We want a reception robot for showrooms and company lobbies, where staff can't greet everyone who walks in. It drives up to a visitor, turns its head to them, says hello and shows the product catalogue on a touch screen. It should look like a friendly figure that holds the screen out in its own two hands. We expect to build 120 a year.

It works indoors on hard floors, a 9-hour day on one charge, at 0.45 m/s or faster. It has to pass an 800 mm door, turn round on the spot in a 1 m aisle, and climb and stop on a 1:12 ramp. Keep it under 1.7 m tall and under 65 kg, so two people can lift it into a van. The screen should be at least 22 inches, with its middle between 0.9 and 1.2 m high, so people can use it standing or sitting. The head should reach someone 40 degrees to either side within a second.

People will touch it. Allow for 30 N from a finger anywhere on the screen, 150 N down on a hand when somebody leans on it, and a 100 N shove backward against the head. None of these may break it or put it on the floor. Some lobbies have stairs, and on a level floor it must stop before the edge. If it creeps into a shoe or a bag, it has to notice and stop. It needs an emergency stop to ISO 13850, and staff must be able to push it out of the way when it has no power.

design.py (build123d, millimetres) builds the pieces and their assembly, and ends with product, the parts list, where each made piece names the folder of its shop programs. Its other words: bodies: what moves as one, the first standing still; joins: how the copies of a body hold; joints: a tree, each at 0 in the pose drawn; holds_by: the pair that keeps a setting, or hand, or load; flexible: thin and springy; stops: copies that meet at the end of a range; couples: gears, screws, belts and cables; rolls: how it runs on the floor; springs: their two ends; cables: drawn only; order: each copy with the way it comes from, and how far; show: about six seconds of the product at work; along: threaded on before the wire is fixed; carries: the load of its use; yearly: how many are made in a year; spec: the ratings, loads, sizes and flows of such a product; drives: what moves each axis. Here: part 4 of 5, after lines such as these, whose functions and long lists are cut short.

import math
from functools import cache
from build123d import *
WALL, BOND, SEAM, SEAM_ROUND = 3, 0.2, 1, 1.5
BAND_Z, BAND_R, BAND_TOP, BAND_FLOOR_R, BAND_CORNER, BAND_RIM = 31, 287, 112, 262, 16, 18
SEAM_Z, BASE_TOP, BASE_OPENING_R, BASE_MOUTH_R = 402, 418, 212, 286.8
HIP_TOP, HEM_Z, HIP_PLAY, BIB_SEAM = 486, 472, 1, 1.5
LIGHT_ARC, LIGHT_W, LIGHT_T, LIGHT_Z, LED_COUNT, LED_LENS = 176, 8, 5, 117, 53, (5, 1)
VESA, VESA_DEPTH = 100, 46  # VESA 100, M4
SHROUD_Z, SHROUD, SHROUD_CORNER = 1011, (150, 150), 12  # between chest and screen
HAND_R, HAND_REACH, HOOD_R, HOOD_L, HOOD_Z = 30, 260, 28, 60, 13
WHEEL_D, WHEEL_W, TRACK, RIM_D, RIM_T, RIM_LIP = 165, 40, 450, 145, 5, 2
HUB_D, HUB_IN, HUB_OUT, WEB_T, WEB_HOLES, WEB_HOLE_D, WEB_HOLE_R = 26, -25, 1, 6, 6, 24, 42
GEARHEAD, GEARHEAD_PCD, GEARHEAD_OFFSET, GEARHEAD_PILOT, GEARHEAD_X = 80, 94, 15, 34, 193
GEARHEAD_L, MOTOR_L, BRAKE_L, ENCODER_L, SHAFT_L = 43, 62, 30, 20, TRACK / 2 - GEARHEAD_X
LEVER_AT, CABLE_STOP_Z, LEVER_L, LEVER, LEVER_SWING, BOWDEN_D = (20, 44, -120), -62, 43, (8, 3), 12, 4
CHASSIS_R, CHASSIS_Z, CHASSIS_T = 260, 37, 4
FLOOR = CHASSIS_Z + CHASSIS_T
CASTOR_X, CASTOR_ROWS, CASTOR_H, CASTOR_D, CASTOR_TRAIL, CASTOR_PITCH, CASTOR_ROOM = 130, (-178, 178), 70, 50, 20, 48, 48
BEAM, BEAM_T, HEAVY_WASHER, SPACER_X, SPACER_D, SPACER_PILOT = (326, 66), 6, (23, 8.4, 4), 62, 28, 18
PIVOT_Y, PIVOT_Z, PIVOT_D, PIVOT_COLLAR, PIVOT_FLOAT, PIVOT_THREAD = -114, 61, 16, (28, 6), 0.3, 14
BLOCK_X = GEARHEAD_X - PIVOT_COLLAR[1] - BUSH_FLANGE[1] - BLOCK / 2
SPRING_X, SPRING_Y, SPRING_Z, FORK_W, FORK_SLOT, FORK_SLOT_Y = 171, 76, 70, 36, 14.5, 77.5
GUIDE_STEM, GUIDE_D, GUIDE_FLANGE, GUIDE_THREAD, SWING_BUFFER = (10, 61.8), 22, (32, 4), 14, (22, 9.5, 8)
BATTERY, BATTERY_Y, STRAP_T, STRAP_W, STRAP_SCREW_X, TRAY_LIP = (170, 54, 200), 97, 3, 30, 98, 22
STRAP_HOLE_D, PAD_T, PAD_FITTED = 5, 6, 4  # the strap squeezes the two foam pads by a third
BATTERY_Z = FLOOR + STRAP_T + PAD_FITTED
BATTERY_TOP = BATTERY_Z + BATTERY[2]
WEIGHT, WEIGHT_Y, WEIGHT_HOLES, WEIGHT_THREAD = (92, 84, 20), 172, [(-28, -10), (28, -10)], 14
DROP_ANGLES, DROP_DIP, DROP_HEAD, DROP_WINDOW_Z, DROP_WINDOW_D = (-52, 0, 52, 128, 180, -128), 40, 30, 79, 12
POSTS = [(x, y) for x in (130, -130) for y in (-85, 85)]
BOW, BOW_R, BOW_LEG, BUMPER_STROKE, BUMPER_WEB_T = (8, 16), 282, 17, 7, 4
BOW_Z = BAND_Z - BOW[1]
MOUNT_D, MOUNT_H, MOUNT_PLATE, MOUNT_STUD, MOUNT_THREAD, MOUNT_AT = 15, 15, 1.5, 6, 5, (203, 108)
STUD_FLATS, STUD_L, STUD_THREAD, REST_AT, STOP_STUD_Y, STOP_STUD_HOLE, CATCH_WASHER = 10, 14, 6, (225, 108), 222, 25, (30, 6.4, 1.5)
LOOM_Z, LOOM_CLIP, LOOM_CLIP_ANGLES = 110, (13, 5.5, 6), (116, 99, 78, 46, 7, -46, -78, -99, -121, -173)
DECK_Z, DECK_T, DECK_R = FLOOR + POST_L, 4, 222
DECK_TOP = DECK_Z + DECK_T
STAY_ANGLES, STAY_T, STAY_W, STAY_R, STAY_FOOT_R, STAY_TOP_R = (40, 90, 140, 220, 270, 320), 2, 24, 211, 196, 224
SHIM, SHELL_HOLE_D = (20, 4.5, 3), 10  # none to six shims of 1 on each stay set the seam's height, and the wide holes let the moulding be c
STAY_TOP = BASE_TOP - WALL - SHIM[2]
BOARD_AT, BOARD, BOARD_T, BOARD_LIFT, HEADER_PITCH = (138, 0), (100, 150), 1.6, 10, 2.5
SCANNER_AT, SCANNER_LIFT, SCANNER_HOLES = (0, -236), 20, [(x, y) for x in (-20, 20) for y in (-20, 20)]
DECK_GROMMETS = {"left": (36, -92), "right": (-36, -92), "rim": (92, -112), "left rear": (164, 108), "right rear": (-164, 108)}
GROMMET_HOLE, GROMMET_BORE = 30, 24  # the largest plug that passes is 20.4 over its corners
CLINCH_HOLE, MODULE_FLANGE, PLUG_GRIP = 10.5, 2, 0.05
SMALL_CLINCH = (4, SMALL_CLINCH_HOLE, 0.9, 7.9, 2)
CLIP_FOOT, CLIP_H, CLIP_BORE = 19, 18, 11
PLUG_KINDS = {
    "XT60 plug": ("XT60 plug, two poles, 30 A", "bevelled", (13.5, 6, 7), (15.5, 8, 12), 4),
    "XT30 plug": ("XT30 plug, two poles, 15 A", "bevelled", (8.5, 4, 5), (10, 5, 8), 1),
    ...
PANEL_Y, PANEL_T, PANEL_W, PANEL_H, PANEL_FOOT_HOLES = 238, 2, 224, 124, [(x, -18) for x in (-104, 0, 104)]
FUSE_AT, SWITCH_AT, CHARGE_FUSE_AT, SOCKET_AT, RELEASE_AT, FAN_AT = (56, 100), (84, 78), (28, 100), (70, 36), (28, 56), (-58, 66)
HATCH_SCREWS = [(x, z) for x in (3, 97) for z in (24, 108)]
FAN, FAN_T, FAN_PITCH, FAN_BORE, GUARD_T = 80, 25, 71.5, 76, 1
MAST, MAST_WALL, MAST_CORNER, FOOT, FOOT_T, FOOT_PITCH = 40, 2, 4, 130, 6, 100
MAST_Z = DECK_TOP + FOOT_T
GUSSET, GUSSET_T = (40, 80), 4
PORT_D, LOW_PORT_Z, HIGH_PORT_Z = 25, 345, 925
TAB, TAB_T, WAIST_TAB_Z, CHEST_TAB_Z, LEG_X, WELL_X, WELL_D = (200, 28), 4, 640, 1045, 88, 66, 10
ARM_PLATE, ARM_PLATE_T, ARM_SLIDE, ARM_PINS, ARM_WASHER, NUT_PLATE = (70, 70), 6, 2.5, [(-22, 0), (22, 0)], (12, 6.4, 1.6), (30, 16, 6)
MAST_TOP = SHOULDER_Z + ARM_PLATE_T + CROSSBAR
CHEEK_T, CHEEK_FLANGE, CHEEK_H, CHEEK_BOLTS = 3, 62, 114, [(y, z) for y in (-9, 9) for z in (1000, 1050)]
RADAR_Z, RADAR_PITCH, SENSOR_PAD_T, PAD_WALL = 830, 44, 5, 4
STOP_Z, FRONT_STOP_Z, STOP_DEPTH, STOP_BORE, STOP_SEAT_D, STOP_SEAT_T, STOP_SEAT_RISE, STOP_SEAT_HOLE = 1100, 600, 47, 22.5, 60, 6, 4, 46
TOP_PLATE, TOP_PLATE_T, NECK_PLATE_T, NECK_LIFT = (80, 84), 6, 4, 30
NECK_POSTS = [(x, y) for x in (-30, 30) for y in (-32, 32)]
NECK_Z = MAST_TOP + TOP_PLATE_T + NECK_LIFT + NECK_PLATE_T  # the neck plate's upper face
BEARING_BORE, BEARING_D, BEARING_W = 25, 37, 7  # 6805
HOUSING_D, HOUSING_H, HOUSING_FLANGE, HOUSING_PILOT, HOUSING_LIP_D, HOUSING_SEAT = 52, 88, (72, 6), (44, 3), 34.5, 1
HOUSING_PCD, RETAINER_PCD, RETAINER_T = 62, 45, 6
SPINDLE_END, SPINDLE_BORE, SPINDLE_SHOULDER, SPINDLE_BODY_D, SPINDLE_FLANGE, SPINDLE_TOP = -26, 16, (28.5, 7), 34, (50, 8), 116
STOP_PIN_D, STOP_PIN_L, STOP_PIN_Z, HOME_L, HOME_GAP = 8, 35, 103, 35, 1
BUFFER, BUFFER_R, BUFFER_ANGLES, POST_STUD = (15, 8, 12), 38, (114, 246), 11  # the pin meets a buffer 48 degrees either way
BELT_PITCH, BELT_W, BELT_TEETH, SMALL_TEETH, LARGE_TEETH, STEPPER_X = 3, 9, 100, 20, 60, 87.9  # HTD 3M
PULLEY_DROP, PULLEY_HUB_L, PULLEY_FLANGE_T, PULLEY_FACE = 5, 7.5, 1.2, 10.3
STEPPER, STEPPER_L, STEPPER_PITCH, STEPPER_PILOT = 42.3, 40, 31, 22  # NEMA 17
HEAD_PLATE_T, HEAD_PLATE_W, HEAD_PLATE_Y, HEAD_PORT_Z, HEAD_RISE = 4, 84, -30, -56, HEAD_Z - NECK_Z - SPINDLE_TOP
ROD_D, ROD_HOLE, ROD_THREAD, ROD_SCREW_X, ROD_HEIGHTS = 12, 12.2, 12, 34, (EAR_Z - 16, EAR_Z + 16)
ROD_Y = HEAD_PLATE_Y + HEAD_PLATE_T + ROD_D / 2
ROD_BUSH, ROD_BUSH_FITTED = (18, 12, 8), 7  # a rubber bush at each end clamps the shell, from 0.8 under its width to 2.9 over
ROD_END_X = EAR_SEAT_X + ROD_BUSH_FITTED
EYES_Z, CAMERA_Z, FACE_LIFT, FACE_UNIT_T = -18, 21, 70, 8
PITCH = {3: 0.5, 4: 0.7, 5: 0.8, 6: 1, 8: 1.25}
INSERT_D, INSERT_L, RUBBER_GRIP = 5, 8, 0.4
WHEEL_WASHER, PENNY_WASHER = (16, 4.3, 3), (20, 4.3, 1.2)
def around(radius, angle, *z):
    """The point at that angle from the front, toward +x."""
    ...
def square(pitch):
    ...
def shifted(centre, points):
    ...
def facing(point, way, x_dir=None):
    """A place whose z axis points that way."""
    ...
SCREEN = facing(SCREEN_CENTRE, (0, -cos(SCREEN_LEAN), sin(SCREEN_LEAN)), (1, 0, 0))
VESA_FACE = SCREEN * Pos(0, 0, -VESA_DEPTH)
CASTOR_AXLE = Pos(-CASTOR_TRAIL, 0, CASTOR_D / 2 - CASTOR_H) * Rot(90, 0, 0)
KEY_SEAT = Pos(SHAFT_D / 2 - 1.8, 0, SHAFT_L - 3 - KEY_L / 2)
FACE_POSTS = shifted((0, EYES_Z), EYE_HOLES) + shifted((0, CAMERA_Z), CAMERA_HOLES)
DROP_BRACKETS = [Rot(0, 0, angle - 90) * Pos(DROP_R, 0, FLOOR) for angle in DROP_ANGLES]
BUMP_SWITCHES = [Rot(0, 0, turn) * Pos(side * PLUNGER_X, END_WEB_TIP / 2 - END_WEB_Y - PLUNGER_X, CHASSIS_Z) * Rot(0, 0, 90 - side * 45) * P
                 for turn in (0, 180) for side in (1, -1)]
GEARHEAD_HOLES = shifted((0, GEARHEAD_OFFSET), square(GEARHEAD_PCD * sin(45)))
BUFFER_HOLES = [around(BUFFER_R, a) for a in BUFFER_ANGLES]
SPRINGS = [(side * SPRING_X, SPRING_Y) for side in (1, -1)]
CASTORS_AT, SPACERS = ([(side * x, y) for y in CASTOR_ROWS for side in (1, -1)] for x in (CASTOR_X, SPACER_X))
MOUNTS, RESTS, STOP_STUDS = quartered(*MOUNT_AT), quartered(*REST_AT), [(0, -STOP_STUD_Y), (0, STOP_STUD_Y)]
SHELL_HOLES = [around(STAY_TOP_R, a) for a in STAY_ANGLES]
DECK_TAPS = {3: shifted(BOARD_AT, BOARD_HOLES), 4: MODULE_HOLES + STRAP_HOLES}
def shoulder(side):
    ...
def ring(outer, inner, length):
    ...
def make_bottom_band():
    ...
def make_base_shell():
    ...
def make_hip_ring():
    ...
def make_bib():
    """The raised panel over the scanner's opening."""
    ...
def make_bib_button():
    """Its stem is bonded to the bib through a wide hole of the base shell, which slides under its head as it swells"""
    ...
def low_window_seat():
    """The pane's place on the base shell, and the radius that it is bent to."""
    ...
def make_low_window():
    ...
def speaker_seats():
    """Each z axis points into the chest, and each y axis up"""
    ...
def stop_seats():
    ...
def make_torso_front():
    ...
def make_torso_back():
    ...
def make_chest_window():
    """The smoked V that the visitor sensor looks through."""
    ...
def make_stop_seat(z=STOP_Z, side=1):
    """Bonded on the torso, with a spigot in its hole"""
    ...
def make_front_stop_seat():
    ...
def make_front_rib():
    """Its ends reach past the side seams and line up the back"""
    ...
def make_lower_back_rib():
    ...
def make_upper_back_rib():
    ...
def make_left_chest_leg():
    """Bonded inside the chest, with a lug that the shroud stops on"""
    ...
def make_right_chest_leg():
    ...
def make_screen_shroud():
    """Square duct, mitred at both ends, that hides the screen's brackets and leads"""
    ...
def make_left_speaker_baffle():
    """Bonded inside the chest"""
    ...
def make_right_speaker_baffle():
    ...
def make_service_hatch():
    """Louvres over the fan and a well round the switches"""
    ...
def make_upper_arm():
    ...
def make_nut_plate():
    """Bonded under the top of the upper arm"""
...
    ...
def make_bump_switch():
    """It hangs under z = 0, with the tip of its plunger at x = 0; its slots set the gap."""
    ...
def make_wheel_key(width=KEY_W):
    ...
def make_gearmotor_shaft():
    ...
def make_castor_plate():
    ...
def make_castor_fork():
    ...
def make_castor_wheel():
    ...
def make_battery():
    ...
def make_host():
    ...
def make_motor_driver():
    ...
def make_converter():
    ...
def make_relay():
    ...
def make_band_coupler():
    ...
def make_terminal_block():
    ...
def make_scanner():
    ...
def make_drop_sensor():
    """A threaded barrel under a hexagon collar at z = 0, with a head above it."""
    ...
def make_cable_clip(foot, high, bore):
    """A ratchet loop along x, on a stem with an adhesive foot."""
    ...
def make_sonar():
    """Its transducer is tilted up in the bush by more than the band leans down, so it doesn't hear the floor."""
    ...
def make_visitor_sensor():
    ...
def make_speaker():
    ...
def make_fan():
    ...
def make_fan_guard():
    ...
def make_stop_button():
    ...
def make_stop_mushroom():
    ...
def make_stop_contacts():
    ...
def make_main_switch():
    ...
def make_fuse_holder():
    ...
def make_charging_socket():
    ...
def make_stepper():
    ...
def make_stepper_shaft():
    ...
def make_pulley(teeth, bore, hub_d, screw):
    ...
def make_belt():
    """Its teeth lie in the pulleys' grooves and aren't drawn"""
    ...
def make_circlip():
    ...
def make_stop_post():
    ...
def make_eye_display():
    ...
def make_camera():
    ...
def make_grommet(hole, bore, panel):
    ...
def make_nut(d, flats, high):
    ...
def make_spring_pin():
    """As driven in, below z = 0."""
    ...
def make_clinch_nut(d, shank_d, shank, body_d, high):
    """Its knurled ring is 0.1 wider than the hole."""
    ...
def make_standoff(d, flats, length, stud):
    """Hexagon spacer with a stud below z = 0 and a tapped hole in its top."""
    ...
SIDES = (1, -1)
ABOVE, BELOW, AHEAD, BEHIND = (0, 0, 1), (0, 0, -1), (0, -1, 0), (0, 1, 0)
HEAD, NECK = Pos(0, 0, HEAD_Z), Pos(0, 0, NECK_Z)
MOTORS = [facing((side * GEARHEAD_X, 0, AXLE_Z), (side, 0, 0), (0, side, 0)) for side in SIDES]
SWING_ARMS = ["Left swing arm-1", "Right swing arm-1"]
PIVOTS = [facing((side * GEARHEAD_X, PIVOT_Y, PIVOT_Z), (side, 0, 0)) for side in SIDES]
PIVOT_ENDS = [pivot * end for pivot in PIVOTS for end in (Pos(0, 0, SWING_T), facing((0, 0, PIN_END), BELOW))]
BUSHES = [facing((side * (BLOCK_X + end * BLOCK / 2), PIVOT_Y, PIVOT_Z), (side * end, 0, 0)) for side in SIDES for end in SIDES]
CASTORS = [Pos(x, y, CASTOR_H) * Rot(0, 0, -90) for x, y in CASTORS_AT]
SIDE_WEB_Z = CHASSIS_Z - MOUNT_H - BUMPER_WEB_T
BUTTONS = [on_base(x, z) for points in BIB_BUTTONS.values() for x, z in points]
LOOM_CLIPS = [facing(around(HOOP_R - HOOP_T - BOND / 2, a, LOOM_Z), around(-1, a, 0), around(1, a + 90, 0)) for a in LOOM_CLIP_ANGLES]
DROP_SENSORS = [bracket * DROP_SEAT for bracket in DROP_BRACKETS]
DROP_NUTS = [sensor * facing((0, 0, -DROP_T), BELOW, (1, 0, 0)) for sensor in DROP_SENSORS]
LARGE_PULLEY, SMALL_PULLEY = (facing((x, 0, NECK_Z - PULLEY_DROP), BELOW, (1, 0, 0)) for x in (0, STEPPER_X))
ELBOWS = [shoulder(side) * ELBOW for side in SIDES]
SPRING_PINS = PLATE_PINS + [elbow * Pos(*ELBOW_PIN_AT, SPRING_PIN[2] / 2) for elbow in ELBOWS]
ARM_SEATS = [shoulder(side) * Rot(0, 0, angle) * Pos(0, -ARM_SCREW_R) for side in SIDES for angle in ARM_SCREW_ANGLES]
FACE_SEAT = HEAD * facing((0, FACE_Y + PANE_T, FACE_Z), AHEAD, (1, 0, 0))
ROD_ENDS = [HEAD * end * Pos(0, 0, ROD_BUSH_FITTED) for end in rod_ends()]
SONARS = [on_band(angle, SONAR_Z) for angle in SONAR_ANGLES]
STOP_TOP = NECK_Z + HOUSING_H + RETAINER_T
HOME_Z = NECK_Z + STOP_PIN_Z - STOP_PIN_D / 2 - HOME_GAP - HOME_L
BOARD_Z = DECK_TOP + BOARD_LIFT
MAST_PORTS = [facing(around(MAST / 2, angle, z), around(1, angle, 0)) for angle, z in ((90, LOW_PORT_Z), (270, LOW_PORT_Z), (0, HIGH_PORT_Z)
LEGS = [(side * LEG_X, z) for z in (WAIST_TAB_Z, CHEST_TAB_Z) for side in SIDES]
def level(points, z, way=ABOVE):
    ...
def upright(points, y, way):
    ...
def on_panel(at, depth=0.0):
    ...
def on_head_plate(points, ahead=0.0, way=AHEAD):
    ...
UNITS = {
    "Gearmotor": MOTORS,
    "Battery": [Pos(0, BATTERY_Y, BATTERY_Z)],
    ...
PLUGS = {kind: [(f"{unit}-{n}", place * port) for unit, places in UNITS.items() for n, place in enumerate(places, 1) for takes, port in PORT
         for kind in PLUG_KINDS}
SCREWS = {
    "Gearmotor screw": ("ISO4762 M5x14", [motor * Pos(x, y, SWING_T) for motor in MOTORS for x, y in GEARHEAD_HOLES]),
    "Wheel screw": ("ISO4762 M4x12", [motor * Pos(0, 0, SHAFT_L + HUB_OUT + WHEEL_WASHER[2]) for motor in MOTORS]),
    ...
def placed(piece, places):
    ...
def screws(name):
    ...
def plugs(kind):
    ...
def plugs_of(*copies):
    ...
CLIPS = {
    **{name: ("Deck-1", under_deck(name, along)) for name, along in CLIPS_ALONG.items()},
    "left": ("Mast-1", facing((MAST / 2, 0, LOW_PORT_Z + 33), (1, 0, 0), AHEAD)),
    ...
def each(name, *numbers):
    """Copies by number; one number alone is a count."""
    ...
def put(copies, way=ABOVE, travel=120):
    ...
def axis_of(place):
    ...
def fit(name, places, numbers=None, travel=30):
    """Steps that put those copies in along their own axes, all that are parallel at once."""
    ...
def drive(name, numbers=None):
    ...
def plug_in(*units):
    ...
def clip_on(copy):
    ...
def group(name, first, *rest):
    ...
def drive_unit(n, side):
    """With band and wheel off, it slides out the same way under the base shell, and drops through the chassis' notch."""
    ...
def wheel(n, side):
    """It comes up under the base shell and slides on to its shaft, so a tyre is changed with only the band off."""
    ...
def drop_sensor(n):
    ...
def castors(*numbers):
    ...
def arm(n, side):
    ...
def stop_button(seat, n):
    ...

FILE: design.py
def order():
    left, right, stays = (1, 0, 0), (-1, 0, 0), range(1, len(STAY_ANGLES) + 1)
    return [
        {"put": ["Chassis plate-1"]}, put(each("Bumper stud", len(STOP_STUDS + RESTS)), BELOW), put(each("Bump switch", 4), BELOW), *drive("Bump switch screw"),
        *(put([f"Mount {part}-{n}" for part in ("stud", "rubber", "nut")], BELOW) for n in (1, 2, 3, 4)),
        *drive_unit(1, 1), *drive_unit(2, -1),
        put("Trim weight-1"), *drive("Weight screw"),
        *(step for n in range(1, len(DROP_ANGLES) + 1) for step in drop_sensor(n)), *drive("Drop bracket screw"),
        put("Battery tray-1"), *drive("Tray screw"), put("Battery pad-1"),
        group("front beam", "Castor beam-1", *castors(1, 2)), group("rear beam", "Castor beam-2", *castors(3, 4)),
        put(each("Beam spacer", 4)), put("@front beam"), put("@rear beam"), put(each("Beam washer", 4)), *drive("Beam screw"), put(each("Beam nut", 4), travel=25),
        put(each("Post", 4), travel=180), *drive("Post screw"), put("Band coupler-1"), *drive("Coupler screw"), *plug_in("Gearmotor", "Band coupler"),
        group("scanner", "Laser scanner-1", put(each("Scanner standoff", 4), BELOW)),
        *(group(f"stay {n}", f"Shell stay-{n}", put(f"Stay nut-{n}", BELOW, 20)) for n in stays),
        group("panel", "Rear panel-1", put(each("Hatch nut", len(HATCH_SCREWS)), AHEAD, 20)),
        group("deck", "Deck-1", put(each("Clinch nut", 4), BELOW), put(each("Deck grommet", len(DECK_GROMMETS))), *clip_on("Deck-1"),
              put("@scanner"), *drive("Scanner screw"),
              put(["Host computer-1", *each("Motor driver", 2), "Converter-1", "Drive relay-1", "Terminal block-1"]),
              put("@panel"), *(put(f"@stay {n}") for n in stays),
              *drive("Module screw"), put(each("Board standoff", 6)), put("Base board-1"), *drive("Board screw"),
              put("Fan-1", AHEAD, 20), put("Fan guard-1", AHEAD, 20), *drive("Fan screw"), put(each("Fan nut", 4), AHEAD, 10),
              put(["Main switch-1", "Fuse holder-1", "Charge fuse holder-1", "Charging socket-1"], BEHIND), put(["Release barrel-1", "Release knob-1"], BEHIND),
              put(["Fuse holder nut-1", "Charge fuse holder nut-1", "Charging socket nut-1", "Release nut-1"], AHEAD, 40),
              *plug_in("Host computer", "Motor driver", "Converter", "Drive relay", "Terminal block", "Laser scanner", "Fan")),
        put("@deck"), *drive("Deck screw"),
        group("base shell", "Base shell-1", put("Bib-1", AHEAD, 160), *fit("Bib button", BUTTONS), put("Low window-1", AHEAD)),
        put(each("Shell shim", len(stays))), put("@base shell", travel=1050), put(each("Shell washer", len(stays))), *drive("Shell screw"),
        put("Hip ring-1", travel=760), put("Service hatch-1", BEHIND), *drive("Hatch screw"),
        *wheel(1, 1), *wheel(2, -1),
        group("bumper frame", "Bumper bow-1", put("Bumper bow-2", BEHIND), put(each("Side web", 2)), put(["Front web-1", "Rear web-1"])),
        group("band", "Bottom band-1", put("@bumper frame", BELOW), *drive("Band screw"), put("Light hoop-1"), *drive("Hoop screw"),
              *fit("Ultrasonic sensor", SONARS), *fit("Loom clip", LOOM_CLIPS), put("Light strip-1", AHEAD, 300), *plug_in("Ultrasonic sensor")),
        put("@band", BELOW, 160), *drive("Mount screw"), put(each("Catch washer", 2), BELOW), *drive("Catch screw"),
        # The mast is coated before its clips go on
        group("mast", "Mast foot-1", put("Mast-1"), *(put(f"Gusset-{n}", around(1, 90 * n, 0)) for n in (1, 2, 3, 4)), put(each("Mast tab", 2), BEHIND),
              put("Crossbar-1"), put(each("Arm plate", 2), BELOW), put(each("Spring pin", len(PLATE_PINS)), BELOW), put("Top plate-1"),
              put(each("Mast sleeve", 4), left, 50), put("Sensor pad-1", AHEAD), *clip_on("Mast-1")),
        put("@mast"), *drive("Mast screw"), *fit("Mast grommet", MAST_PORTS), put("Visitor sensor-1", AHEAD), *drive("Sensor screw"), *plug_in("Visitor sensor"),
        group("neck", "Neck plate-1", put("Neck housing-1"), *drive("Housing screw"), put(["Bearing outer ring-1", "Bearing inner ring-1"]),
              put(["Bearing spacer-1", "Inner spacer-1"]), put(["Bearing outer ring-2", "Bearing inner ring-2"]), put("Stop plate-1"), *drive("Stop plate screw"),
              put(each("Stop buffer", 2)), put(each("Stop post", 2)), put("Home switch-1"), put("Home switch nut-1"), put("Home switch nut-2", BELOW, 35),
              put("Neck spindle-1", travel=160), put("Stop pin-1", BEHIND),
              put("Circlip-1", BELOW), put(["Neck motor-1", "Neck motor shaft-1"]), *drive("Neck motor screw"),
              put(["Large pulley-1", "Small pulley-1"], BELOW), *drive("Spindle set screw"), *drive("Motor set screw"),
              {"put": ["Neck belt-1"], "in_place": "wound"}),  # the endless belt goes on together with its pulleys
        put(each("Neck standoff", 4)), put("@neck"), *drive("Neck plate screw"), *plug_in("Neck motor"),
        group("sleeve", "Neck sleeve-1", put("Sleeve foot-1", BELOW)), put("@sleeve", travel=140), *drive("Sleeve screw"),
        put("Left screen bracket-1", left), put("Right screen bracket-1", right), *drive("Screen bracket screw"), put(each("Screen bracket nut", 4), right, 20),
        group("chest", "Torso front-1", put(["Front rib-1", "Left chest leg-1", "Right chest leg-1", "Chest window-1"], BEHIND, 260), put(each("Torso insert", 4), BEHIND),
              *(put(f"{side} speaker baffle-1", axis_of(seat), 180) for side, seat in zip(("Left", "Right"), speaker_seats())),
              *fit("Speaker", speaker_seats(), travel=100), *drive("Speaker screw"), *plug_in("Speaker"), *stop_button("Front stop seat-1", 2),
              put("Screen shroud-1", AHEAD)),
        put("@chest", AHEAD, 320), *drive("Chest screw"),
        group("monitor", ["Monitor case-1", "Monitor bezel-1", "Monitor panel-1"], *plug_in("Monitor case")), put("@monitor", axis_of(SCREEN)), *drive("Monitor screw"),
        {"put": ["Battery-1"], "path": [[0, 0, HIP_TOP + 10 - BATTERY_Z], [0, 300, 0]]},
        group("strap", "Battery strap-1", put("Battery pad-2", BELOW)), put("@strap"), *drive("Strap screw"), *plug_in("Battery"),
        group("back", "Torso back-1", put(["Lower back rib-1", "Upper back rib-1"], AHEAD, 200), *stop_button("Stop seat-1", 1)),
        put("@back", BEHIND, 320), *drive("Back screw"),
        *arm(1, 1), *arm(2, -1),
        group("head plate", "Head plate-1", put("Head grommet-1", AHEAD), *clip_on("Head plate-1")),
        put("@head plate"), *drive("Head plate screw"), put("Head shell-1", travel=200), put(each("Head rod", 2), left, 300), *drive("Rod screw"),
        *fit("Rod bush", ROD_ENDS), *fit("Rod washer", ROD_ENDS), *drive("Head screw"), put(each("Face standoff", len(FACE_POSTS)), AHEAD),
        group("eyes", "Eye display-1", *plug_in("Eye display")), put("@eyes", AHEAD),
        group("camera", "Camera-1", *plug_in("Camera")), put("@camera", AHEAD), *drive("Face unit screw"),
        group("face", "Face window-1", put("Face frame-1", BEHIND)), put("@face", AHEAD), put("Ear-1", left), put("Ear-2", right),
    ]


if __name__ == "__main__":
    bearing_seats = level([(0, 0)], NECK_Z + HOUSING_SEAT) + level([(0, 0)], NECK_Z + HOUSING_H - BEARING_W)
    assembly = Compound(children=[
        Pos(0, 0, CHASSIS_Z) * make_chassis_plate(),  # Chassis plate-1
        *placed(make_pivot_block(), [Pos(side * BLOCK_X, PIVOT_Y, FLOOR) for side in SIDES]),  # Pivot block
        *placed(make_pivot_bush(), BUSHES),  # Pivot bush
        *placed(make_pivot_pin(), PIVOTS),  # Pivot pin
        *placed(ring(*HEAVY_WASHER), PIVOT_ENDS),  # Pivot washer
        Pos(GEARHEAD_X, 0, 0) * make_left_swing_arm(),  # Left swing arm-1
        Pos(-GEARHEAD_X, 0, 0) * make_right_swing_arm(),  # Right swing arm-1
        *placed(make_spring_guide(), level(SPRINGS, FLOOR)),  # Spring guide
        *placed(make_wheel_spring(), level(SPRINGS, SPRING_Z)),  # Wheel spring
        *placed(ring(*SWING_BUFFER), level(SPRINGS, FLOOR)),  # Droop buffer
        *placed(ring(*SWING_BUFFER), level(SPRINGS, FLOOR + GUIDE_STEM[1] - SWING_BUFFER[2])),  # Bump buffer
        *placed(make_gearmotor(), MOTORS),  # Gearmotor
        *placed(make_gearmotor_shaft(), MOTORS),  # Gearmotor shaft
        *placed(make_brake_lever(), [motor * Pos(LEVER_AT) for motor in MOTORS]),  # Brake lever
        *placed(make_wheel_key(), [motor * KEY_SEAT for motor in MOTORS]),  # Wheel key
        *placed(make_wheel_hub(), [motor * Pos(0, 0, SHAFT_L) for motor in MOTORS]),  # Wheel hub
        *placed(make_tyre(), [motor * Pos(0, 0, SHAFT_L + RIM_LIP / 2) for motor in MOTORS]),  # Tyre
        *placed(ring(*WHEEL_WASHER), [motor * Pos(0, 0, SHAFT_L + HUB_OUT) for motor in MOTORS]),  # Wheel washer
        *placed(make_castor_beam(), [Pos(0, y, CASTOR_H) for y in CASTOR_ROWS]),  # Castor beam
        *placed(make_castor_plate(), CASTORS),  # Castor plate
        *placed(make_castor_fork(), CASTORS),  # Castor fork
        *placed(make_castor_wheel(), [castor * CASTOR_AXLE for castor in CASTORS]),  # Castor wheel
        *placed(make_beam_spacer(), level(SPACERS, FLOOR)),  # Beam spacer
        *placed(ring(*HEAVY_WASHER), level(SPACERS, CASTOR_H + BEAM_T)),  # Beam washer
        *placed(make_nut(8, 13, 9), level(SPACERS, CASTOR_H + BEAM_T + HEAVY_WASHER[2])),  # Beam nut
        *placed(make_band_coupler(), UNITS["Band coupler"]),  # Band coupler
        *placed(make_bumper_bow(), [Pos(0, 0, BOW_Z), Pos(0, 2 * BOW_LEG, BOW_Z) * Rot(0, 0, 180)]),  # Bumper bow
        Pos(0, 0, BAND_Z - BUMPER_WEB_T) * make_front_web(),  # Front web-1
        Pos(0, 0, BAND_Z - BUMPER_WEB_T) * Rot(0, 0, 180) * make_rear_web(),  # Rear web-1
        *placed(make_side_web(), [Pos(0, 0, SIDE_WEB_Z), Pos(0, 0, SIDE_WEB_Z + BUMPER_WEB_T) * Rot(0, 180, 0)]),  # Side web
        *placed(make_mount_stud(), level(MOUNTS, CHASSIS_Z)),  # Mount stud
        *placed(make_mount_rubber(), level(MOUNTS, CHASSIS_Z)),  # Mount rubber
        *placed(make_mount_nut(), level(MOUNTS, CHASSIS_Z)),  # Mount nut
        *placed(make_standoff(6, STUD_FLATS, STUD_L, STUD_THREAD), level(STOP_STUDS + RESTS, CHASSIS_Z, BELOW)),  # Bumper stud
        *placed(ring(*CATCH_WASHER), level(STOP_STUDS, CHASSIS_Z - STUD_L, BELOW)),  # Catch washer
        *placed(make_bump_switch(), BUMP_SWITCHES),  # Bump switch
        Pos(0, WEIGHT_Y, FLOOR) * make_trim_weight(),  # Trim weight-1
        Pos(0, BATTERY_Y, FLOOR) * make_battery_tray(),  # Battery tray-1
        *placed(make_battery_pad(), [Pos(0, BATTERY_Y, z) for z in (FLOOR + STRAP_T, BATTERY_TOP + PAD_FITTED - PAD_T)]),  # Battery pad
        *placed(make_battery(), UNITS["Battery"]),  # Battery
        Pos(0, BATTERY_Y, DECK_TOP) * make_battery_strap(),  # Battery strap-1
        *placed(make_drop_bracket(), DROP_BRACKETS),  # Drop bracket
        *placed(make_drop_sensor(), DROP_SENSORS),  # Drop sensor
        *placed(make_nut(12, 17, 4), DROP_NUTS),  # Drop sensor nut
        *placed(make_post(), [Pos(x, y, FLOOR) for x, y in POSTS]),  # Post
        Pos(0, 0, DECK_Z) * make_deck(),  # Deck-1
        *placed(make_clinch_nut(8, CLINCH_HOLE, 2, 12.7, 5.5), level(square(FOOT_PITCH), DECK_Z, BELOW)),  # Clinch nut
        *placed(make_grommet(GROMMET_HOLE, GROMMET_BORE, DECK_T), level(DECK_GROMMETS.values(), DECK_TOP)),  # Deck grommet
        *placed(make_shell_stay(), [Rot(0, 0, a - 90) * Pos(STAY_R, 0, DECK_TOP) for a in STAY_ANGLES]),  # Shell stay
        *placed(make_standoff(3, 5.5, BOARD_LIFT, 6), level(DECK_TAPS[3], DECK_TOP)),  # Board standoff
        Pos(*BOARD_AT, BOARD_Z) * make_base_board(),  # Base board-1
        *placed(make_host(), UNITS["Host computer"]),  # Host computer
        *placed(make_motor_driver(), UNITS["Motor driver"]),  # Motor driver
        *placed(make_converter(), UNITS["Converter"]),  # Converter
        *placed(make_relay(), UNITS["Drive relay"]),  # Drive relay
        *placed(make_terminal_block(), UNITS["Terminal block"]),  # Terminal block
        *placed(make_standoff(3, 5.5, SCANNER_LIFT, 6), level(shifted(SCANNER_AT, SCANNER_HOLES), DECK_TOP + SCANNER_LIFT, BELOW)),  # Scanner standoff
        *placed(make_scanner(), UNITS["Laser scanner"]),  # Laser scanner
        Pos(0, PANEL_Y, DECK_TOP) * make_rear_panel(),  # Rear panel-1
        *placed(make_fan(), UNITS["Fan"]),  # Fan
        UNITS["Fan"][0] * Pos(0, 0, FAN_T) * make_fan_guard(),  # Fan guard-1
        *placed(make_nut(4, 7, 5), [UNITS["Fan"][0] * Pos(x, y, FAN_T + GUARD_T) for x, y in square(FAN_PITCH)]),  # Fan nut
        *placed(make_clinch_nut(*SMALL_CLINCH), upright(shifted((0, DECK_TOP), HATCH_SCREWS), PANEL_Y - PANEL_T, AHEAD)),  # Hatch nut
        *placed(make_clinch_nut(*SMALL_CLINCH), level(SHELL_HOLES, STAY_TOP - STAY_T, BELOW)),  # Stay nut
        *placed(ring(*SHIM), level(SHELL_HOLES, STAY_TOP)),  # Shell shim
        *placed(ring(*PENNY_WASHER), level(SHELL_HOLES, BASE_TOP)),  # Shell washer
        on_panel(SWITCH_AT) * make_main_switch(),  # Main switch-1
        on_panel(FUSE_AT) * make_fuse_holder(),  # Fuse holder-1
        on_panel(FUSE_AT, PANEL_T + 3) * make_nut(12, 15, 3),  # Fuse holder nut-1
        on_panel(CHARGE_FUSE_AT) * make_fuse_holder(),  # Charge fuse holder-1
        on_panel(CHARGE_FUSE_AT, PANEL_T + 3) * make_nut(12, 15, 3),  # Charge fuse holder nut-1
        on_panel(SOCKET_AT) * make_charging_socket(),  # Charging socket-1
        on_panel(SOCKET_AT, PANEL_T + 3) * make_nut(16, 19, 3),  # Charging socket nut-1
        on_panel(RELEASE_AT) * make_release_barrel(),  # Release barrel-1
        on_panel(RELEASE_AT) * make_release_knob(),  # Release knob-1
        on_panel(RELEASE_AT, PANEL_T + 3) * make_nut(16, 19, 3),  # Release nut-1
        Pos(0, 0, DECK_TOP) * make_mast_foot(),  # Mast foot-1
        Pos(0, 0, MAST_Z) * make_mast(),  # Mast-1
        *placed(make_gusset(), [Rot(0, 0, turn) * facing((MAST / 2, GUSSET_T / 2, MAST_Z), AHEAD, (1, 0, 0)) for turn in range(0, 360, 90)]),  # Gusset
        *placed(make_mast_tab(), [facing((0, MAST / 2, z), BEHIND, (1, 0, 0)) for z in (WAIST_TAB_Z, CHEST_TAB_Z)]),  # Mast tab
        CROSSBAR_START * make_crossbar(),  # Crossbar-1
        *placed(make_arm_plate(), [shoulder(side) for side in SIDES]),  # Arm plate
        *placed(make_spring_pin(), SPRING_PINS),  # Spring pin
        *placed(ring(*ARM_WASHER), [seat * Pos(0, 0, ARM_PLATE_T) for seat in ARM_SEATS]),  # Shoulder washer
        *placed(make_mast_sleeve(), [facing((-MAST / 2, y, z), (1, 0, 0)) for y, z in CHEEK_BOLTS]),  # Mast sleeve
        facing((0, -MAST / 2, RADAR_Z), AHEAD, (1, 0, 0)) * make_sensor_pad(),  # Sensor pad-1
        Pos(0, 0, MAST_TOP) * make_top_plate(),  # Top plate-1
        *placed(make_grommet(PORT_D, 19, MAST_WALL), MAST_PORTS),  # Mast grommet
        *placed(make_visitor_sensor(), UNITS["Visitor sensor"]),  # Visitor sensor
        VESA_FACE * make_left_screen_bracket(),  # Left screen bracket-1
        VESA_FACE * make_right_screen_bracket(),  # Right screen bracket-1
        *placed(make_nut(6, 10, 7), [facing((-MAST / 2 - CHEEK_T, y, z), (-1, 0, 0)) for y, z in CHEEK_BOLTS]),  # Screen bracket nut
        SCREEN * make_monitor_case(),  # Monitor case-1
        SCREEN * make_monitor_bezel(),  # Monitor bezel-1
        SCREEN * make_monitor_panel(),  # Monitor panel-1
        Pos() * make_bottom_band(),  # Bottom band-1
        Pos() * make_light_hoop(),  # Light hoop-1

        Pos(0, 0, LIGHT_Z) * make_light_strip(),  # Light strip-1
        *placed(make_cable_clip(*LOOM_CLIP), LOOM_CLIPS),  # Loom clip
        *placed(make_sonar(), SONARS),  # Ultrasonic sensor
        Pos() * make_base_shell(),  # Base shell-1
        Pos() * make_hip_ring(),  # Hip ring-1
        Pos() * make_bib(),  # Bib-1
        *placed(make_bib_button(), BUTTONS),  # Bib button
        low_window_seat()[0] * make_low_window(),  # Low window-1
        Pos() * make_service_hatch(),  # Service hatch-1
        Pos() * make_torso_front(),  # Torso front-1
        Pos() * make_chest_window(),  # Chest window-1
        Pos() * make_front_rib(),  # Front rib-1
        Pos() * make_left_chest_leg(),  # Left chest leg-1
        Pos() * make_right_chest_leg(),  # Right chest leg-1
        Pos(0, 0, SHROUD_Z) * make_screen_shroud(),  # Screen shroud-1
        *placed(ring(INSERT_D, 4, -INSERT_L), upright(LEGS, MAST / 2, BEHIND)),  # Torso insert
        Pos() * make_torso_back(),  # Torso back-1
        Pos() * make_lower_back_rib(),  # Lower back rib-1
        Pos() * make_upper_back_rib(),  # Upper back rib-1
        Pos() * make_stop_seat(),  # Stop seat-1
        Pos() * make_front_stop_seat(),  # Front stop seat-1
        *placed(make_stop_button(), stop_seats()),  # Stop button
        *placed(make_stop_mushroom(), stop_seats()),  # Stop mushroom
        *placed(make_stop_contacts(), UNITS["Stop contacts"]),  # Stop contacts
        *placed(ring(29, 22, 6), [seat * Pos(0, 0, -STOP_SEAT_T - 6) for seat in stop_seats()]),  # Stop button nut
        Pos() * make_left_speaker_baffle(),  # Left speaker baffle-1
        Pos() * make_right_speaker_baffle(),  # Right speaker baffle-1
        *placed(make_speaker(), UNITS["Speaker"]),  # Speaker
        *placed(make_upper_arm(), [shoulder(side) for side in SIDES]),  # Upper arm
        *placed(make_nut_plate(), [seat * Pos(0, 0, -WALL - NUT_PLATE[2]) for seat in ARM_SEATS]),  # Nut plate
        *placed(make_shoulder_cap(), [shoulder(1), shoulder(-1) * Rot(0, 0, 180)]),  # Shoulder cap
        *placed(make_forearm(), ELBOWS),  # Forearm
        *placed(make_hand(), [place * Pos(0, 0, HAND_REACH) for place in ELBOWS]),  # Hand
        *placed(make_standoff(5, 8, NECK_LIFT, 8), level(NECK_POSTS, MAST_TOP + TOP_PLATE_T)),  # Neck standoff
        Pos(0, 0, NECK_Z - NECK_PLATE_T) * make_neck_plate(),  # Neck plate-1
        NECK * make_neck_housing(),  # Neck housing-1
        *placed(ring(BEARING_D, 29.2, BEARING_W), bearing_seats),  # Bearing outer ring
        *placed(ring(28.8, BEARING_BORE, BEARING_W), bearing_seats),  # Bearing inner ring
        Pos(0, 0, NECK_Z + HOUSING_SEAT + BEARING_W) * make_bearing_spacer(),  # Bearing spacer-1
        Pos(0, 0, NECK_Z + HOUSING_SEAT + BEARING_W) * make_inner_spacer(),  # Inner spacer-1
        Pos(0, 0, NECK_Z + HOUSING_H) * make_stop_plate(),  # Stop plate-1
        *placed(ring(*BUFFER), level(BUFFER_HOLES, STOP_TOP)),  # Stop buffer
        *placed(make_stop_post(), level(BUFFER_HOLES, STOP_TOP)),  # Stop post
        Pos(0, BUFFER_R, HOME_Z) * ring(8, 0, HOME_L),  # Home switch-1
        *placed(make_nut(8, 13, 3), [Pos(0, BUFFER_R, z) for z in (STOP_TOP, STOP_TOP - RETAINER_T - 3)]),  # Home switch nut
        NECK * make_neck_spindle(),  # Neck spindle-1
        facing((0, SPINDLE_BORE / 2 + 0.5, NECK_Z + STOP_PIN_Z), BEHIND) * ring(STOP_PIN_D + 0.06, 0, STOP_PIN_L),  # Stop pin-1
        Pos(0, 0, NECK_Z + HOUSING_SEAT - 1.2) * make_circlip(),  # Circlip-1
        *placed(make_stepper(), UNITS["Neck motor"]),  # Neck motor
        *placed(make_stepper_shaft(), UNITS["Neck motor"]),  # Neck motor shaft
        LARGE_PULLEY * make_pulley(LARGE_TEETH, BEARING_BORE, 40, 4),  # Large pulley-1
        SMALL_PULLEY * make_pulley(SMALL_TEETH, 5, 14, 3),  # Small pulley-1
        LARGE_PULLEY * Pos(0, 0, PULLEY_HUB_L + PULLEY_FLANGE_T + PULLEY_FACE / 2) * make_belt(),  # Neck belt-1
        NECK * make_neck_sleeve(),  # Neck sleeve-1
        NECK * make_sleeve_foot(),  # Sleeve foot-1
        Pos(0, 0, NECK_Z + SPINDLE_TOP) * make_head_plate(),  # Head plate-1
        *placed(make_grommet(PORT_D, 19, HEAD_PLATE_T), on_head_plate([(0, HEAD_PORT_Z)])),  # Head grommet
        *placed(make_standoff(3, 5.5, FACE_LIFT, 6), on_head_plate(FACE_POSTS)),  # Face standoff
        *placed(make_eye_display(), UNITS["Eye display"]),  # Eye display
        *placed(make_camera(), UNITS["Camera"]),  # Camera
        *placed(make_head_rod(), [HEAD * facing((-ROD_END_X, ROD_Y, z), (1, 0, 0), BEHIND) for z in ROD_HEIGHTS]),  # Head rod
        HEAD * make_head_shell(),  # Head shell-1
        *placed(ring(*ROD_BUSH), [end * Pos(0, 0, -ROD_BUSH[2]) for end in ROD_ENDS]),  # Rod bush
        *placed(ring(*PENNY_WASHER), ROD_ENDS),  # Rod washer
        FACE_SEAT * make_face_window(),  # Face window-1
        FACE_SEAT * make_face_frame(),  # Face frame-1
        *placed(make_ear(), [HEAD * seat for seat in ear_seats()]),  # Ear
        *placed(make_cable_clip(CLIP_FOOT, CLIP_H, CLIP_BORE), [place for _, place in CLIPS.values()]),  # Cable clip
        *plugs("XT60 plug"),  # XT60 plug
        *plugs("XT30 plug"),  # XT30 plug
        *plugs("Powerpole plug"),  # Powerpole plug
        *plugs("MiniFit 2 plug"),  # MiniFit 2 plug
        *plugs("MiniFit 6 plug"),  # MiniFit 6 plug
        *plugs("MiniFit 8 plug"),  # MiniFit 8 plug
        *plugs("MicroFit plug"),  # MicroFit plug
        *plugs("MicroFit 6 plug"),  # MicroFit 6 plug
        *plugs("Barrel plug"),  # Barrel plug
        *plugs("USB plug"),  # USB plug
        *plugs("HDMI plug"),  # HDMI plug
        *plugs("Micro HDMI plug"),  # Micro HDMI plug
        *plugs("XH plug"),  # XH plug
        *plugs("XA plug"),  # XA plug
        *plugs("KK plug"),  # KK plug
        *plugs("PH 2 plug"),  # PH 2 plug
        *plugs("PH 3 plug"),  # PH 3 plug
        *plugs("PH 4 plug"),  # PH 4 plug
        *plugs("PH 6 plug"),  # PH 6 plug
        *screws("Gearmotor screw"),  # Gearmotor screw
        *screws("Wheel screw"),  # Wheel screw
        *screws("Pivot block screw"),  # Pivot block screw
        *screws("Pivot screw"),  # Pivot screw
        *screws("Guide screw"),  # Guide screw
        *screws("Castor screw"),  # Castor screw
        *screws("Beam screw"),  # Beam screw
        *screws("Coupler screw"),  # Coupler screw
        *screws("Bump switch screw"),  # Bump switch screw
        *screws("Mount screw"),  # Mount screw
        *screws("Catch screw"),  # Catch screw
        *screws("Drop bracket screw"),  # Drop bracket screw
        *screws("Weight screw"),  # Weight screw
        *screws("Tray screw"),  # Tray screw
        *screws("Strap screw"),  # Strap screw
        *screws("Post screw"),  # Post screw
        *screws("Deck screw"),  # Deck screw
        *screws("Module screw"),  # Module screw
        *screws("Board screw"),  # Board screw
        *screws("Scanner screw"),  # Scanner screw
        *screws("Fan screw"),  # Fan screw
        *screws("Mast screw"),  # Mast screw
        *screws("Band screw"),  # Band screw
        *screws("Hoop screw"),  # Hoop screw
        *screws("Shell screw"),  # Shell screw
        *screws("Hatch screw"),  # Hatch screw
        *screws("Sensor screw"),  # Sensor screw
        *screws("Screen bracket screw"),  # Screen bracket screw
        *screws("Monitor screw"),  # Monitor screw
        *screws("Chest screw"),  # Chest screw
        *screws("Back screw"),  # Back screw
        *screws("Speaker screw"),  # Speaker screw
        *screws("Shoulder screw"),  # Shoulder screw
        *screws("Neck plate screw"),  # Neck plate screw
        *screws("Housing screw"),  # Housing screw
        *screws("Stop plate screw"),  # Stop plate screw
        *screws("Neck motor screw"),  # Neck motor screw
        *screws("Spindle set screw"),  # Spindle set screw
        *screws("Motor set screw"),  # Motor set screw
        *screws("Sleeve screw"),  # Sleeve screw
        *screws("Head plate screw"),  # Head plate screw
        *screws("Face unit screw"),  # Face unit screw
        *screws("Rod screw"),  # Rod screw
        *screws("Head screw"),  # Head screw
    ])


WHITE, GREEN, SMOKED, POWDER = "#f1efe8 paint", "#0d4a3c paint", "#121416 plastic", "dark grey paint"
STEEL = "mild steel S235"


def made(material, finish, *names):
    return {name: {"folder": name.lower().replace(" ", "_"), "material": material, "finish": finish} for name in names}


def bought(what, material, finish, grams, threads=None):
    return {"bought": what, "material": material, "finish": finish, "grams": grams, **({"threads": threads} if threads else {})}


def thread(d, start, end, points=((0, 0),), male=False, pitch=None):
    return [{"male": male, "d": d, "pitch": pitch or PITCH[d], "from": [x, y, start], "to": [x, y, end]} for x, y in points]


def standoff(d, length, stud, grams):
    return bought(f"hexagon standoff M{d} x {length}, male-female", "brass", "nickel", grams, thread(d, 0, -stud, male=True) + thread(d, length, length - stud - 2))


def pulley(teeth, bore, hub_d, screw, grams):
    hole = {"male": False, "d": screw, "pitch": PITCH[screw], "from": [bore / 2, 0, PULLEY_HUB_L / 2], "to": [hub_d / 2, 0, PULLEY_HUB_L / 2]}
    return bought(f"timing pulley HTD 3M, {teeth} teeth, 9 mm belt, bore {bore}", "aluminium 6061", "aluminium", grams, [hole])


GEARMOTOR = "brushless gear motor 24 V 60 W 3.8 A with Hall sensors, spring-applied brake 0.06 N m with hand release, encoder and 80 mm gearbox 50:1, 60 rpm, 8 N m"
CASTOR = "apparatus castor 50 mm with a square top plate, 70 high, 40 kg"
MONITOR = "touch monitor 25 inch 1920 x 1080, 12 V 20 W, VESA 100"
STOP = "latching mushroom emergency stop for a 22 mm hole, NC, 24 V 3 A"
NEMA = "NEMA 17 stepper motor with socket, 40 long, 0.4 A, 30 ohm, 0.4 N m"
DROP, HOME = "infrared time-of-flight floor sensor M12, range 0.5 m, 5 V", "inductive proximity sensor M8, range 2 mm, 24 V, NPN"
FUSE, CHARGE_FUSE = (f"panel fuse holder 6.3 x 32 with fuse {amps} A" for amps in (20, 5))
INLET = "round four-pole charging socket M16 with recessed female contacts, 5 A"
RELEASE = "twist-lock pull knob M16 for two Bowden cables, with NC contact 24 V 3 A"
MOUNT = "rubber buffer mount 15 x 15 M4, 40 Shore A, stud 6 mm and tapped hole"

product = {
    "name": "Reception robot with screen",
    "yearly": 120,
    "pieces": {
        **made(STEEL, POWDER, "Chassis plate", "Left swing arm", "Right swing arm", "Castor beam", "Drop bracket", "Trim weight",
               "Battery tray", "Battery strap", "Deck", "Shell stay", "Rear panel",
               "Mast foot", "Mast", "Mast sleeve", "Sensor pad", "Gusset", "Mast tab", "Crossbar", "Arm plate", "Top plate",
               "Left screen bracket", "Right screen bracket"),
        **made(STEEL, "black paint", "Bumper bow", "Front web", "Rear web", "Side web"),
        **made(STEEL, "zinc steel", "Neck plate", "Stop plate", "Nut plate"),
        **made("aluminium 6061-T6", "aluminium", "Wheel hub", "Beam spacer", "Pivot block", "Spring guide",
               "Neck housing", "Bearing spacer", "Inner spacer", "Neck spindle", "Head rod"),
        **made("aluminium 6063-T6", "aluminium", "Post"),
        **made("aluminium 5052-H32", "aluminium", "Head plate"),
        **made("aluminium 5052-H32", GREEN, "Light hoop"),
        **made("stainless steel 303", "stainless steel", "Pivot pin"),
        **made("spring steel", "steel", "Wheel spring"),
        **made("rubber NR", "black rubber", "Tyre"),
        **made("foam", "black rubber", "Battery pad"),  # closed-cell EPDM
        **made("FR4", "green plastic", "Base board"),
        **made("PA6", GREEN, "Base shell", "Forearm"),
        **made("PA6", WHITE, "Upper arm", "Head shell"),
        **made("ABS", GREEN, "Bottom band", "Hip ring"),
        **made("ABS", WHITE, "Bib", "Torso front", "Torso back", "Screen shroud", "Neck sleeve"),
        **made("acrylic", "white plastic", "Sleeve foot"),
        **made("acrylic", SMOKED, "Low window", "Chest window", "Face window"),
        **made("PA12", WHITE, "Hand"),
        **made("PA12", GREEN, "Service hatch", "Shoulder cap", "Ear"),
        **made("PA12", "light grey plastic", "Front rib", "Left chest leg", "Right chest leg", "Lower back rib", "Upper back rib",
               "Left speaker baffle", "Right speaker baffle", "Bib button"),
        **made("PA12", "black plastic", "Face frame"),
        **made("PA12", "yellow paint", "Stop seat", "Front stop seat"),
        "Gearmotor": bought(GEARMOTOR, "die-cast aluminium", "#24408e paint", 2550, thread(5, 0, -12, GEARHEAD_HOLES)),
        "Gearmotor shaft": bought(GEARMOTOR, "steel C45", "ground steel", 70, thread(4, SHAFT_L, SHAFT_L - 12)),
        "Brake lever": bought(GEARMOTOR, "steel", "zinc steel", 9),
        "Release barrel": bought(RELEASE, "brass", "nickel", 34, thread(16, 0, -10, male=True, pitch=1)),
        "Release knob": bought(RELEASE, "PA6", "yellow plastic", 24),
        "Release nut": bought(RELEASE, "brass", "nickel", 3, thread(16, 0, 3, pitch=1)),
        "Wheel key": bought("parallel key DIN6885 A 3 x 3 x 20, steel C45", "steel C45", "steel", 1.4),
        "Wheel washer": bought("heavy washer M4, 16 x 4.3 x 3", "steel C45", "blackened steel", 4.4),
        "Beam washer": bought("heavy washer DIN 6340 M8, 23 x 8.4 x 4", "steel C45", "blackened steel", 11),
        "Beam nut": {"bought": "ISO7040 M8"},
        "Fan nut": {"bought": "ISO10511 M4"},
        "Stay nut": {"bought": "CLINCH M4"},
        "Hatch nut": {"bought": "CLINCH M4"},
        "Pivot washer": bought("heavy washer DIN 6340 M8, 23 x 8.4 x 4", "steel C45", "blackened steel", 11),
        "Pivot bush": bought("flanged plain bush 16 x 18 x 12, flange 24, plastic", "filled pa6 with solid lubricant", "dark grey plastic", 1.2),
        **{f"{end} buffer": bought("rubber bush 22 x 9.5 x 8", "rubber", "black rubber", 2.8) for end in ("Droop", "Bump")},
        "Mount stud": bought(MOUNT, "zinc steel", "zinc steel", 2.7, thread(4, 0, MOUNT_STUD, male=True)),
        "Mount rubber": bought(MOUNT, "rubber", "black rubber", 2.4),
        "Mount nut": bought(MOUNT, "zinc steel", "zinc steel", 2.6, thread(4, -MOUNT_H, MOUNT_THREAD - MOUNT_H)),
        "Bumper stud": {**standoff(6, STUD_L, STUD_THREAD, 9), "material": "steel", "finish": "zinc steel"},
        "Catch washer": bought("penny washer M6 x 30", "steel", "zinc steel", 8),
        "Bump switch": bought("sealed plunger switch with lead, NC, 0.7 mm pretravel and 7 mm overtravel, 5 V", "PA6", "black plastic", 12),
        "Band coupler": bought("six-pole Micro-Fit coupler on a screw flange, 5 A", "PA6", "black plastic", 8),
        "Shell shim": bought("pack of three shim washers 20 x 4.5 x 1", "steel", "zinc steel", 7),
        "Shell washer": bought("penny washer M4 x 20", "steel", "zinc steel", 2.8),
        "Castor plate": bought(CASTOR, "zinc steel", "zinc steel", 86),
        "Castor fork": bought(CASTOR, "zinc steel", "zinc steel", 93),
        "Castor wheel": bought(CASTOR, "rubber", "grey", 33),
        "Battery": bought("lithium-ion battery pack 24 V 20 Ah with protection board, thermistor and charge port", "ABS", "#2f6fb5 plastic", 3500),
        "Drop sensor": bought(DROP, "brass", "nickel", 22, thread(12, 0, -12, male=True, pitch=1)),
        "Drop sensor nut": bought("panel nut M12 x 1", "brass", "nickel", 4, thread(12, 0, 4, pitch=1)),
        "Clinch nut": bought("self-clinching nut M8", "steel", "zinc steel", 4, thread(8, -2, 5.5)),
        "Deck grommet": bought("rubber grommet for a 30 mm hole, 30 x 24, 4 mm panel", "rubber", "black rubber", 3.5),
        "Mast grommet": bought("rubber grommet for a 25 mm hole, 25 x 19, 2 mm panel", "rubber", "black rubber", 3),
        "Board standoff": standoff(3, BOARD_LIFT, 6, 2),
        "Scanner standoff": standoff(3, SCANNER_LIFT, 6, 4),
        "Face standoff": standoff(3, FACE_LIFT, 6, 9),
        "Neck standoff": standoff(5, NECK_LIFT, 8, 14),
        "Host computer": bought("quad-core host computer with wireless network and audio amplifier, 12 V 7 W", "aluminium", "black paint", 480),
        "Motor driver": bought("brushless motor driver 24 V, 8 A peak, with short-circuit braking", "aluminium", "black paint", 170),
        "Converter": bought("DC-DC converter 24 V to 12 V, 6 A", "aluminium", "aluminium", 160),
        "Drive relay": bought("two-pole power relay 2 x 8 A, coil 24 V", "PA6", "black plastic", 45),
        "Terminal block": bought("two-pole distribution terminal block 30 A with four blade fuses, 7.5, 7.5, 5 and 5 A", "PA6", "grey plastic", 80),
        "Laser scanner": bought("laser scanner 25 m, USB, 5 V 2.5 W", "ABS", "black plastic", 190, thread(3, 0, 8, SCANNER_HOLES)),
        "Fan": bought("axial fan 80 x 80 x 25, 24 V 2 W, 64 m3/h", "PBT", "black plastic", 85),
        "Fan guard": bought("pressed finger guard 80 x 80", "steel", "zinc steel", 24),
        "Stop button": bought(STOP, "PA6", "yellow plastic", 14, thread(22, -13, -0.5, male=True, pitch=1.5)),
        "Stop mushroom": bought(STOP, "PA6", "red plastic", 14),
        "Stop contacts": bought(STOP, "PA6", "grey plastic", 28),
        "Stop button nut": bought(STOP, "PA6", "grey plastic", 4, thread(22, 0, 6, pitch=1.5)),
        "Main switch": bought("round rocker switch, hole 23, on-off, 20 A 24 V DC", "PA6", "black plastic", 9),
        "Fuse holder": bought(FUSE, "bakelite", "black plastic", 14, thread(12, 0, -12, male=True, pitch=1)),
        "Fuse holder nut": bought(FUSE, "brass", "nickel", 2, thread(12, 0, 3, pitch=1)),
        "Charge fuse holder": bought(CHARGE_FUSE, "bakelite", "black plastic", 14, thread(12, 0, -12, male=True, pitch=1)),
        "Charge fuse holder nut": bought(CHARGE_FUSE, "brass", "nickel", 2, thread(12, 0, 3, pitch=1)),
        "Charging socket": bought(INLET, "zinc", "nickel", 12, thread(16, 0, -7.5, male=True, pitch=1)),
        "Charging socket nut": bought(INLET, "brass", "nickel", 3, thread(16, 0, 3, pitch=1)),
        "Visitor sensor": bought("radar presence sensor 24 GHz, 5 V", "ABS", "black plastic", 18),
        "Screen bracket nut": {"bought": "ISO7040 M6"},
        "Monitor case": bought(MONITOR, "ABS", "#f1efe8 plastic", 4300, thread(4, -VESA_DEPTH, 10 - VESA_DEPTH, square(VESA))),
        "Monitor bezel": bought(MONITOR, "aluminium", "black paint", 350),
        "Monitor panel": bought(MONITOR, "PC", "#2f5563 plastic", 1100),
        "Light strip": bought("LED lamp strip in a silicone sleeve, orange, 24 V 3 W", "silicone", "#ff7a2a plastic", 60),
        "Ultrasonic sensor": bought("closed ultrasonic sensor in an angled rubber bush, with socket, I2C, 1.5 m, 5 V", "rubber", GREEN, 7),
        "Speaker": bought("two-inch closed-back loudspeaker with socket, 4 ohm, 5 W", "steel", "black paint", 110),
        "Torso insert": {"bought": "INSERT M4x8"},
        "Shoulder washer": {"bought": "ISO7089 M6"},
        "Spring pin": bought("slotted spring pin ISO 8752 3 x 10, heavy duty, 6.32 kN", "spring steel", "steel", 0.3),
        "Head grommet": bought("rubber grommet for a 25 mm hole, 25 x 19, 4 mm panel", "rubber", "black rubber", 3),
        "Rod bush": bought("rubber bush 18 x 12 x 8", "rubber", "black rubber", 1.3),
        "Rod washer": bought("penny washer M4 x 20", "steel", "zinc steel", 2.8),
        "Bearing outer ring": {"bought": "BEARING 6805"},
        "Bearing inner ring": {"bought": "BEARING 6805"},
        "Stop buffer": bought("rubber bush 15 x 8 x 12", "rubber", "black rubber", 2),
        "Stop post": bought("shoulder screw 8 x 12, M6, ISO 7379, 12.9", "alloy steel 42CrMo4", "blackened steel", 12, thread(6, 0, -POST_STUD, male=True)),
        "Home switch": bought(HOME, "brass", "nickel", 12, thread(8, 0, HOME_L, male=True, pitch=1)),
        "Home switch nut": bought("panel nut M8 x 1", "brass", "nickel", 2, thread(8, 0, 3, pitch=1)),
        "Stop pin": bought(f"grooved pin ISO 8740 {STOP_PIN_D} x {STOP_PIN_L}", "steel", "steel", 14),
        "Circlip": {**bought("shaft circlip DIN 471 25 x 1.2, groove 23.9 x 1.3", "spring steel", "blackened steel", 2), "flexible": True},
        "Neck motor": bought(NEMA, "laminated steel", "black paint", 276, thread(3, 0, -4.5, square(STEPPER_PITCH))),
        "Neck motor shaft": bought(NEMA, "stainless steel 303", "ground steel", 6),
        "Large pulley": pulley(LARGE_TEETH, BEARING_BORE, 40, 4, 85),
        "Small pulley": pulley(SMALL_TEETH, 5, 14, 3, 11),
        "Neck belt": {**bought(f"timing belt round-tooth 3 mm, 9 wide, endless, 300 long, {BELT_TEETH} teeth", "rubber", "black rubber", 6), "flexible": True},
        "Eye display": bought("LED matrix eye display, USB, 5 V 1 W", "ABS", "black plastic", 90),
        "Camera": bought("camera module 2 megapixel with two microphones, USB, 5 V 1 W", "ABS", "black plastic", 16),
        "Cable clip": bought("self-adhesive stand-off cable clip with ratchet loop, 18 high, for bundles to 11", "PA6", "white plastic", 1.3),
        "Loom clip": bought("self-adhesive cable clip with ratchet loop, for bundles to 6", "PA6", "white plastic", 0.5),
        **{kind: bought(what, "PA6", "white plastic" if "crimp" in what else "black plastic", grams) for kind, (what, *_, grams) in PLUG_KINDS.items()},
        **{name: {"bought": what} for name, (what, _) in SCREWS.items()},
        "Hoop screw": {"bought": SCREWS["Hoop screw"][0], "finish": "zinc steel"},  # bright heads under the light line
    },
    "bodies": {
        "base": [],
        **{f"{side} wheel": [f"{name}-{n}" for name in ("Gearmotor shaft", "Wheel key", "Wheel hub", "Tyre", "Wheel washer", "Wheel screw")]
           for n, side in ((1, "left"), (2, "right"))},
        **{f"{side} swing arm": [SWING_ARMS[n - 1], f"Gearmotor-{n}", *plugs_of(f"Gearmotor-{n}"), *each("Gearmotor screw", *range(4 * n - 3, 4 * n + 1)),
                                 f"Pivot pin-{n}", *each("Pivot washer", 2 * n - 1, 2 * n), *each("Pivot screw", 2 * n - 1, 2 * n)]
           for n, side in ((1, "left"), (2, "right"))},
        **{f"castor {part} {n}": [f"Castor {part}-{n}"] for n in (1, 2, 3, 4) for part in ("fork", "wheel")},
        "neck rotor": ["Neck motor shaft-1", "Small pulley-1", "Motor set screw-1"],
        "head": ["Neck spindle-1", *each("Bearing inner ring", 2), "Circlip-1", "Large pulley-1", "Spindle set screw-1", "Stop pin-1", "Head plate-1",
                 f"Cable clip-{len(CLIPS)}", "Head grommet-1", "Eye display-1", "Camera-1", "Head shell-1", "Face window-1", *each("Head rod", 2), *each("Ear", 2),
                 *(copy for name in ("Head plate screw", "Rod screw", "Rod bush", "Rod washer", "Head screw") for copy in each(name, 4)),
                 *(copy for name in ("Face standoff", "Face unit screw") for copy in each(name, len(FACE_POSTS))),
                 "Inner spacer-1", "Face frame-1", *plugs_of("Eye display-1", "Camera-1")],
        "stop mushroom": ["Stop mushroom-1"], "front stop mushroom": ["Stop mushroom-2"],
        "left brake lever": ["Brake lever-1"], "right brake lever": ["Brake lever-2"], "release knob": ["Release knob-1"],
    },
    "joins": [
        *([f"Wheel key-{n}", f"Gearmotor shaft-{n}", "press"] for n in (1, 2)),
        *([f"Tyre-{n}", f"Wheel hub-{n}", "glue"] for n in (1, 2)),
        *([bush, f"Pivot block-{n}", "press"] for n in (1, 2) for bush in each("Pivot bush", 2 * n - 1, 2 * n)),
        *([f"{end} buffer-{n}", f"Spring guide-{n}", "press"] for n in (1, 2) for end in ("Droop", "Bump")),
        *([nut, "Deck-1", "press"] for nut in each("Clinch nut", 4)),
        *([f"Stay nut-{n}", f"Shell stay-{n}", "press"] for n in range(1, len(STAY_ANGLES) + 1)),
        *([nut, "Rear panel-1", "press"] for nut in each("Hatch nut", len(HATCH_SCREWS))),
        ["Battery pad-1", "Battery tray-1", "glue"], ["Battery pad-2", "Battery strap-1", "glue"],
        ["Main switch-1", "Rear panel-1", "snap"],
        # MIG welds
        *([copy, "Mast-1", "weld"] for copy in ("Mast foot-1", *each("Gusset", 4), *each("Mast tab", 2), "Crossbar-1", "Top plate-1",
                                                *each("Mast sleeve", 4), "Sensor pad-1")),
        *([gusset, "Mast foot-1", "weld"] for gusset in each("Gusset", 4)),
        *([plate, "Crossbar-1", "weld"] for plate in each("Arm plate", 2)),
        ["Bumper bow-2", "Bumper bow-1", "weld"], ["Front web-1", "Bumper bow-1", "weld"], ["Rear web-1", "Bumper bow-2", "weld"],
        *([web, bow, "weld"] for web in each("Side web", 2) for bow in each("Bumper bow", 2)),
        *([f"Spring pin-{n}", copy, "press"] for n, copy in enumerate((*each("Arm plate", 1, 1, 2, 2), *each("Upper arm", 2)), 1)),
        ["Light strip-1", "Light hoop-1", "glue"],  # silicone adhesive
        *([clip, "Light hoop-1", "glue"] for clip in each("Loom clip", len(LOOM_CLIPS))),
        *([sensor, "Bottom band-1", "press"] for sensor in each("Ultrasonic sensor", len(SONARS))),
        ["Hip ring-1", "Base shell-1", "rests"],  # the torso's hem shuts it in
        # Covers are bonded with polyurethane adhesive; nylon is primed first
        *([button, "Bib-1", "glue"] for button in each("Bib button", len(BUTTONS))),
        ["Bib button-1", "Base shell-1", "glue"], ["Low window-1", "Base shell-1", "glue"],
        *([copy, "Torso front-1", "glue"] for copy in ("Chest window-1", "Front rib-1", "Left chest leg-1", "Right chest leg-1",
                                                       "Left speaker baffle-1", "Right speaker baffle-1", "Front stop seat-1")),
        *(["Screen shroud-1", f"{side} chest leg-1", "glue"] for side in ("Left", "Right")),
        *([copy, "Torso back-1", "glue"] for copy in ("Lower back rib-1", "Upper back rib-1", "Stop seat-1")),
        # The inserts are knurled and melted in
        *([f"Torso insert-{n}", copy, "press"] for n, copy in enumerate(("Front rib-1", "Front rib-1", "Left chest leg-1", "Right chest leg-1"), 1)),
        *([copy, f"Upper arm-{n}", "glue"] for n in (1, 2) for copy in (*each("Nut plate", *range(4 * n - 3, 4 * n + 1)), f"Forearm-{n}")),
        *([f"Hand-{n}", f"Forearm-{n}", "glue"] for n in (1, 2)),
        *([f"Shoulder cap-{n}", f"Upper arm-{n}", "snap"] for n in (1, 2)),
        ["Bearing inner ring-1", "Neck spindle-1", "glue"], ["Bearing inner ring-2", "Neck spindle-1", "press"],
        ["Stop pin-1", "Neck spindle-1", "press"], ["Circlip-1", "Neck spindle-1", "snap"], ["Sleeve foot-1", "Neck sleeve-1", "glue"],
        ["Face window-1", "Face frame-1", "glue"], ["Face frame-1", "Head shell-1", "snap"],
        *([ear, "Head shell-1", "snap"] for ear in each("Ear", 2)),
        *([f"Cable clip-{n}", copy, "glue"] for n, (copy, _) in enumerate(CLIPS.values(), 1)),
        # Each plug is held by its contacts and a friction lock
        *([f"{kind}-{n}", copy, "press"] for kind, seats in PLUGS.items() for n, (copy, _) in enumerate(seats, 1)),
    ],
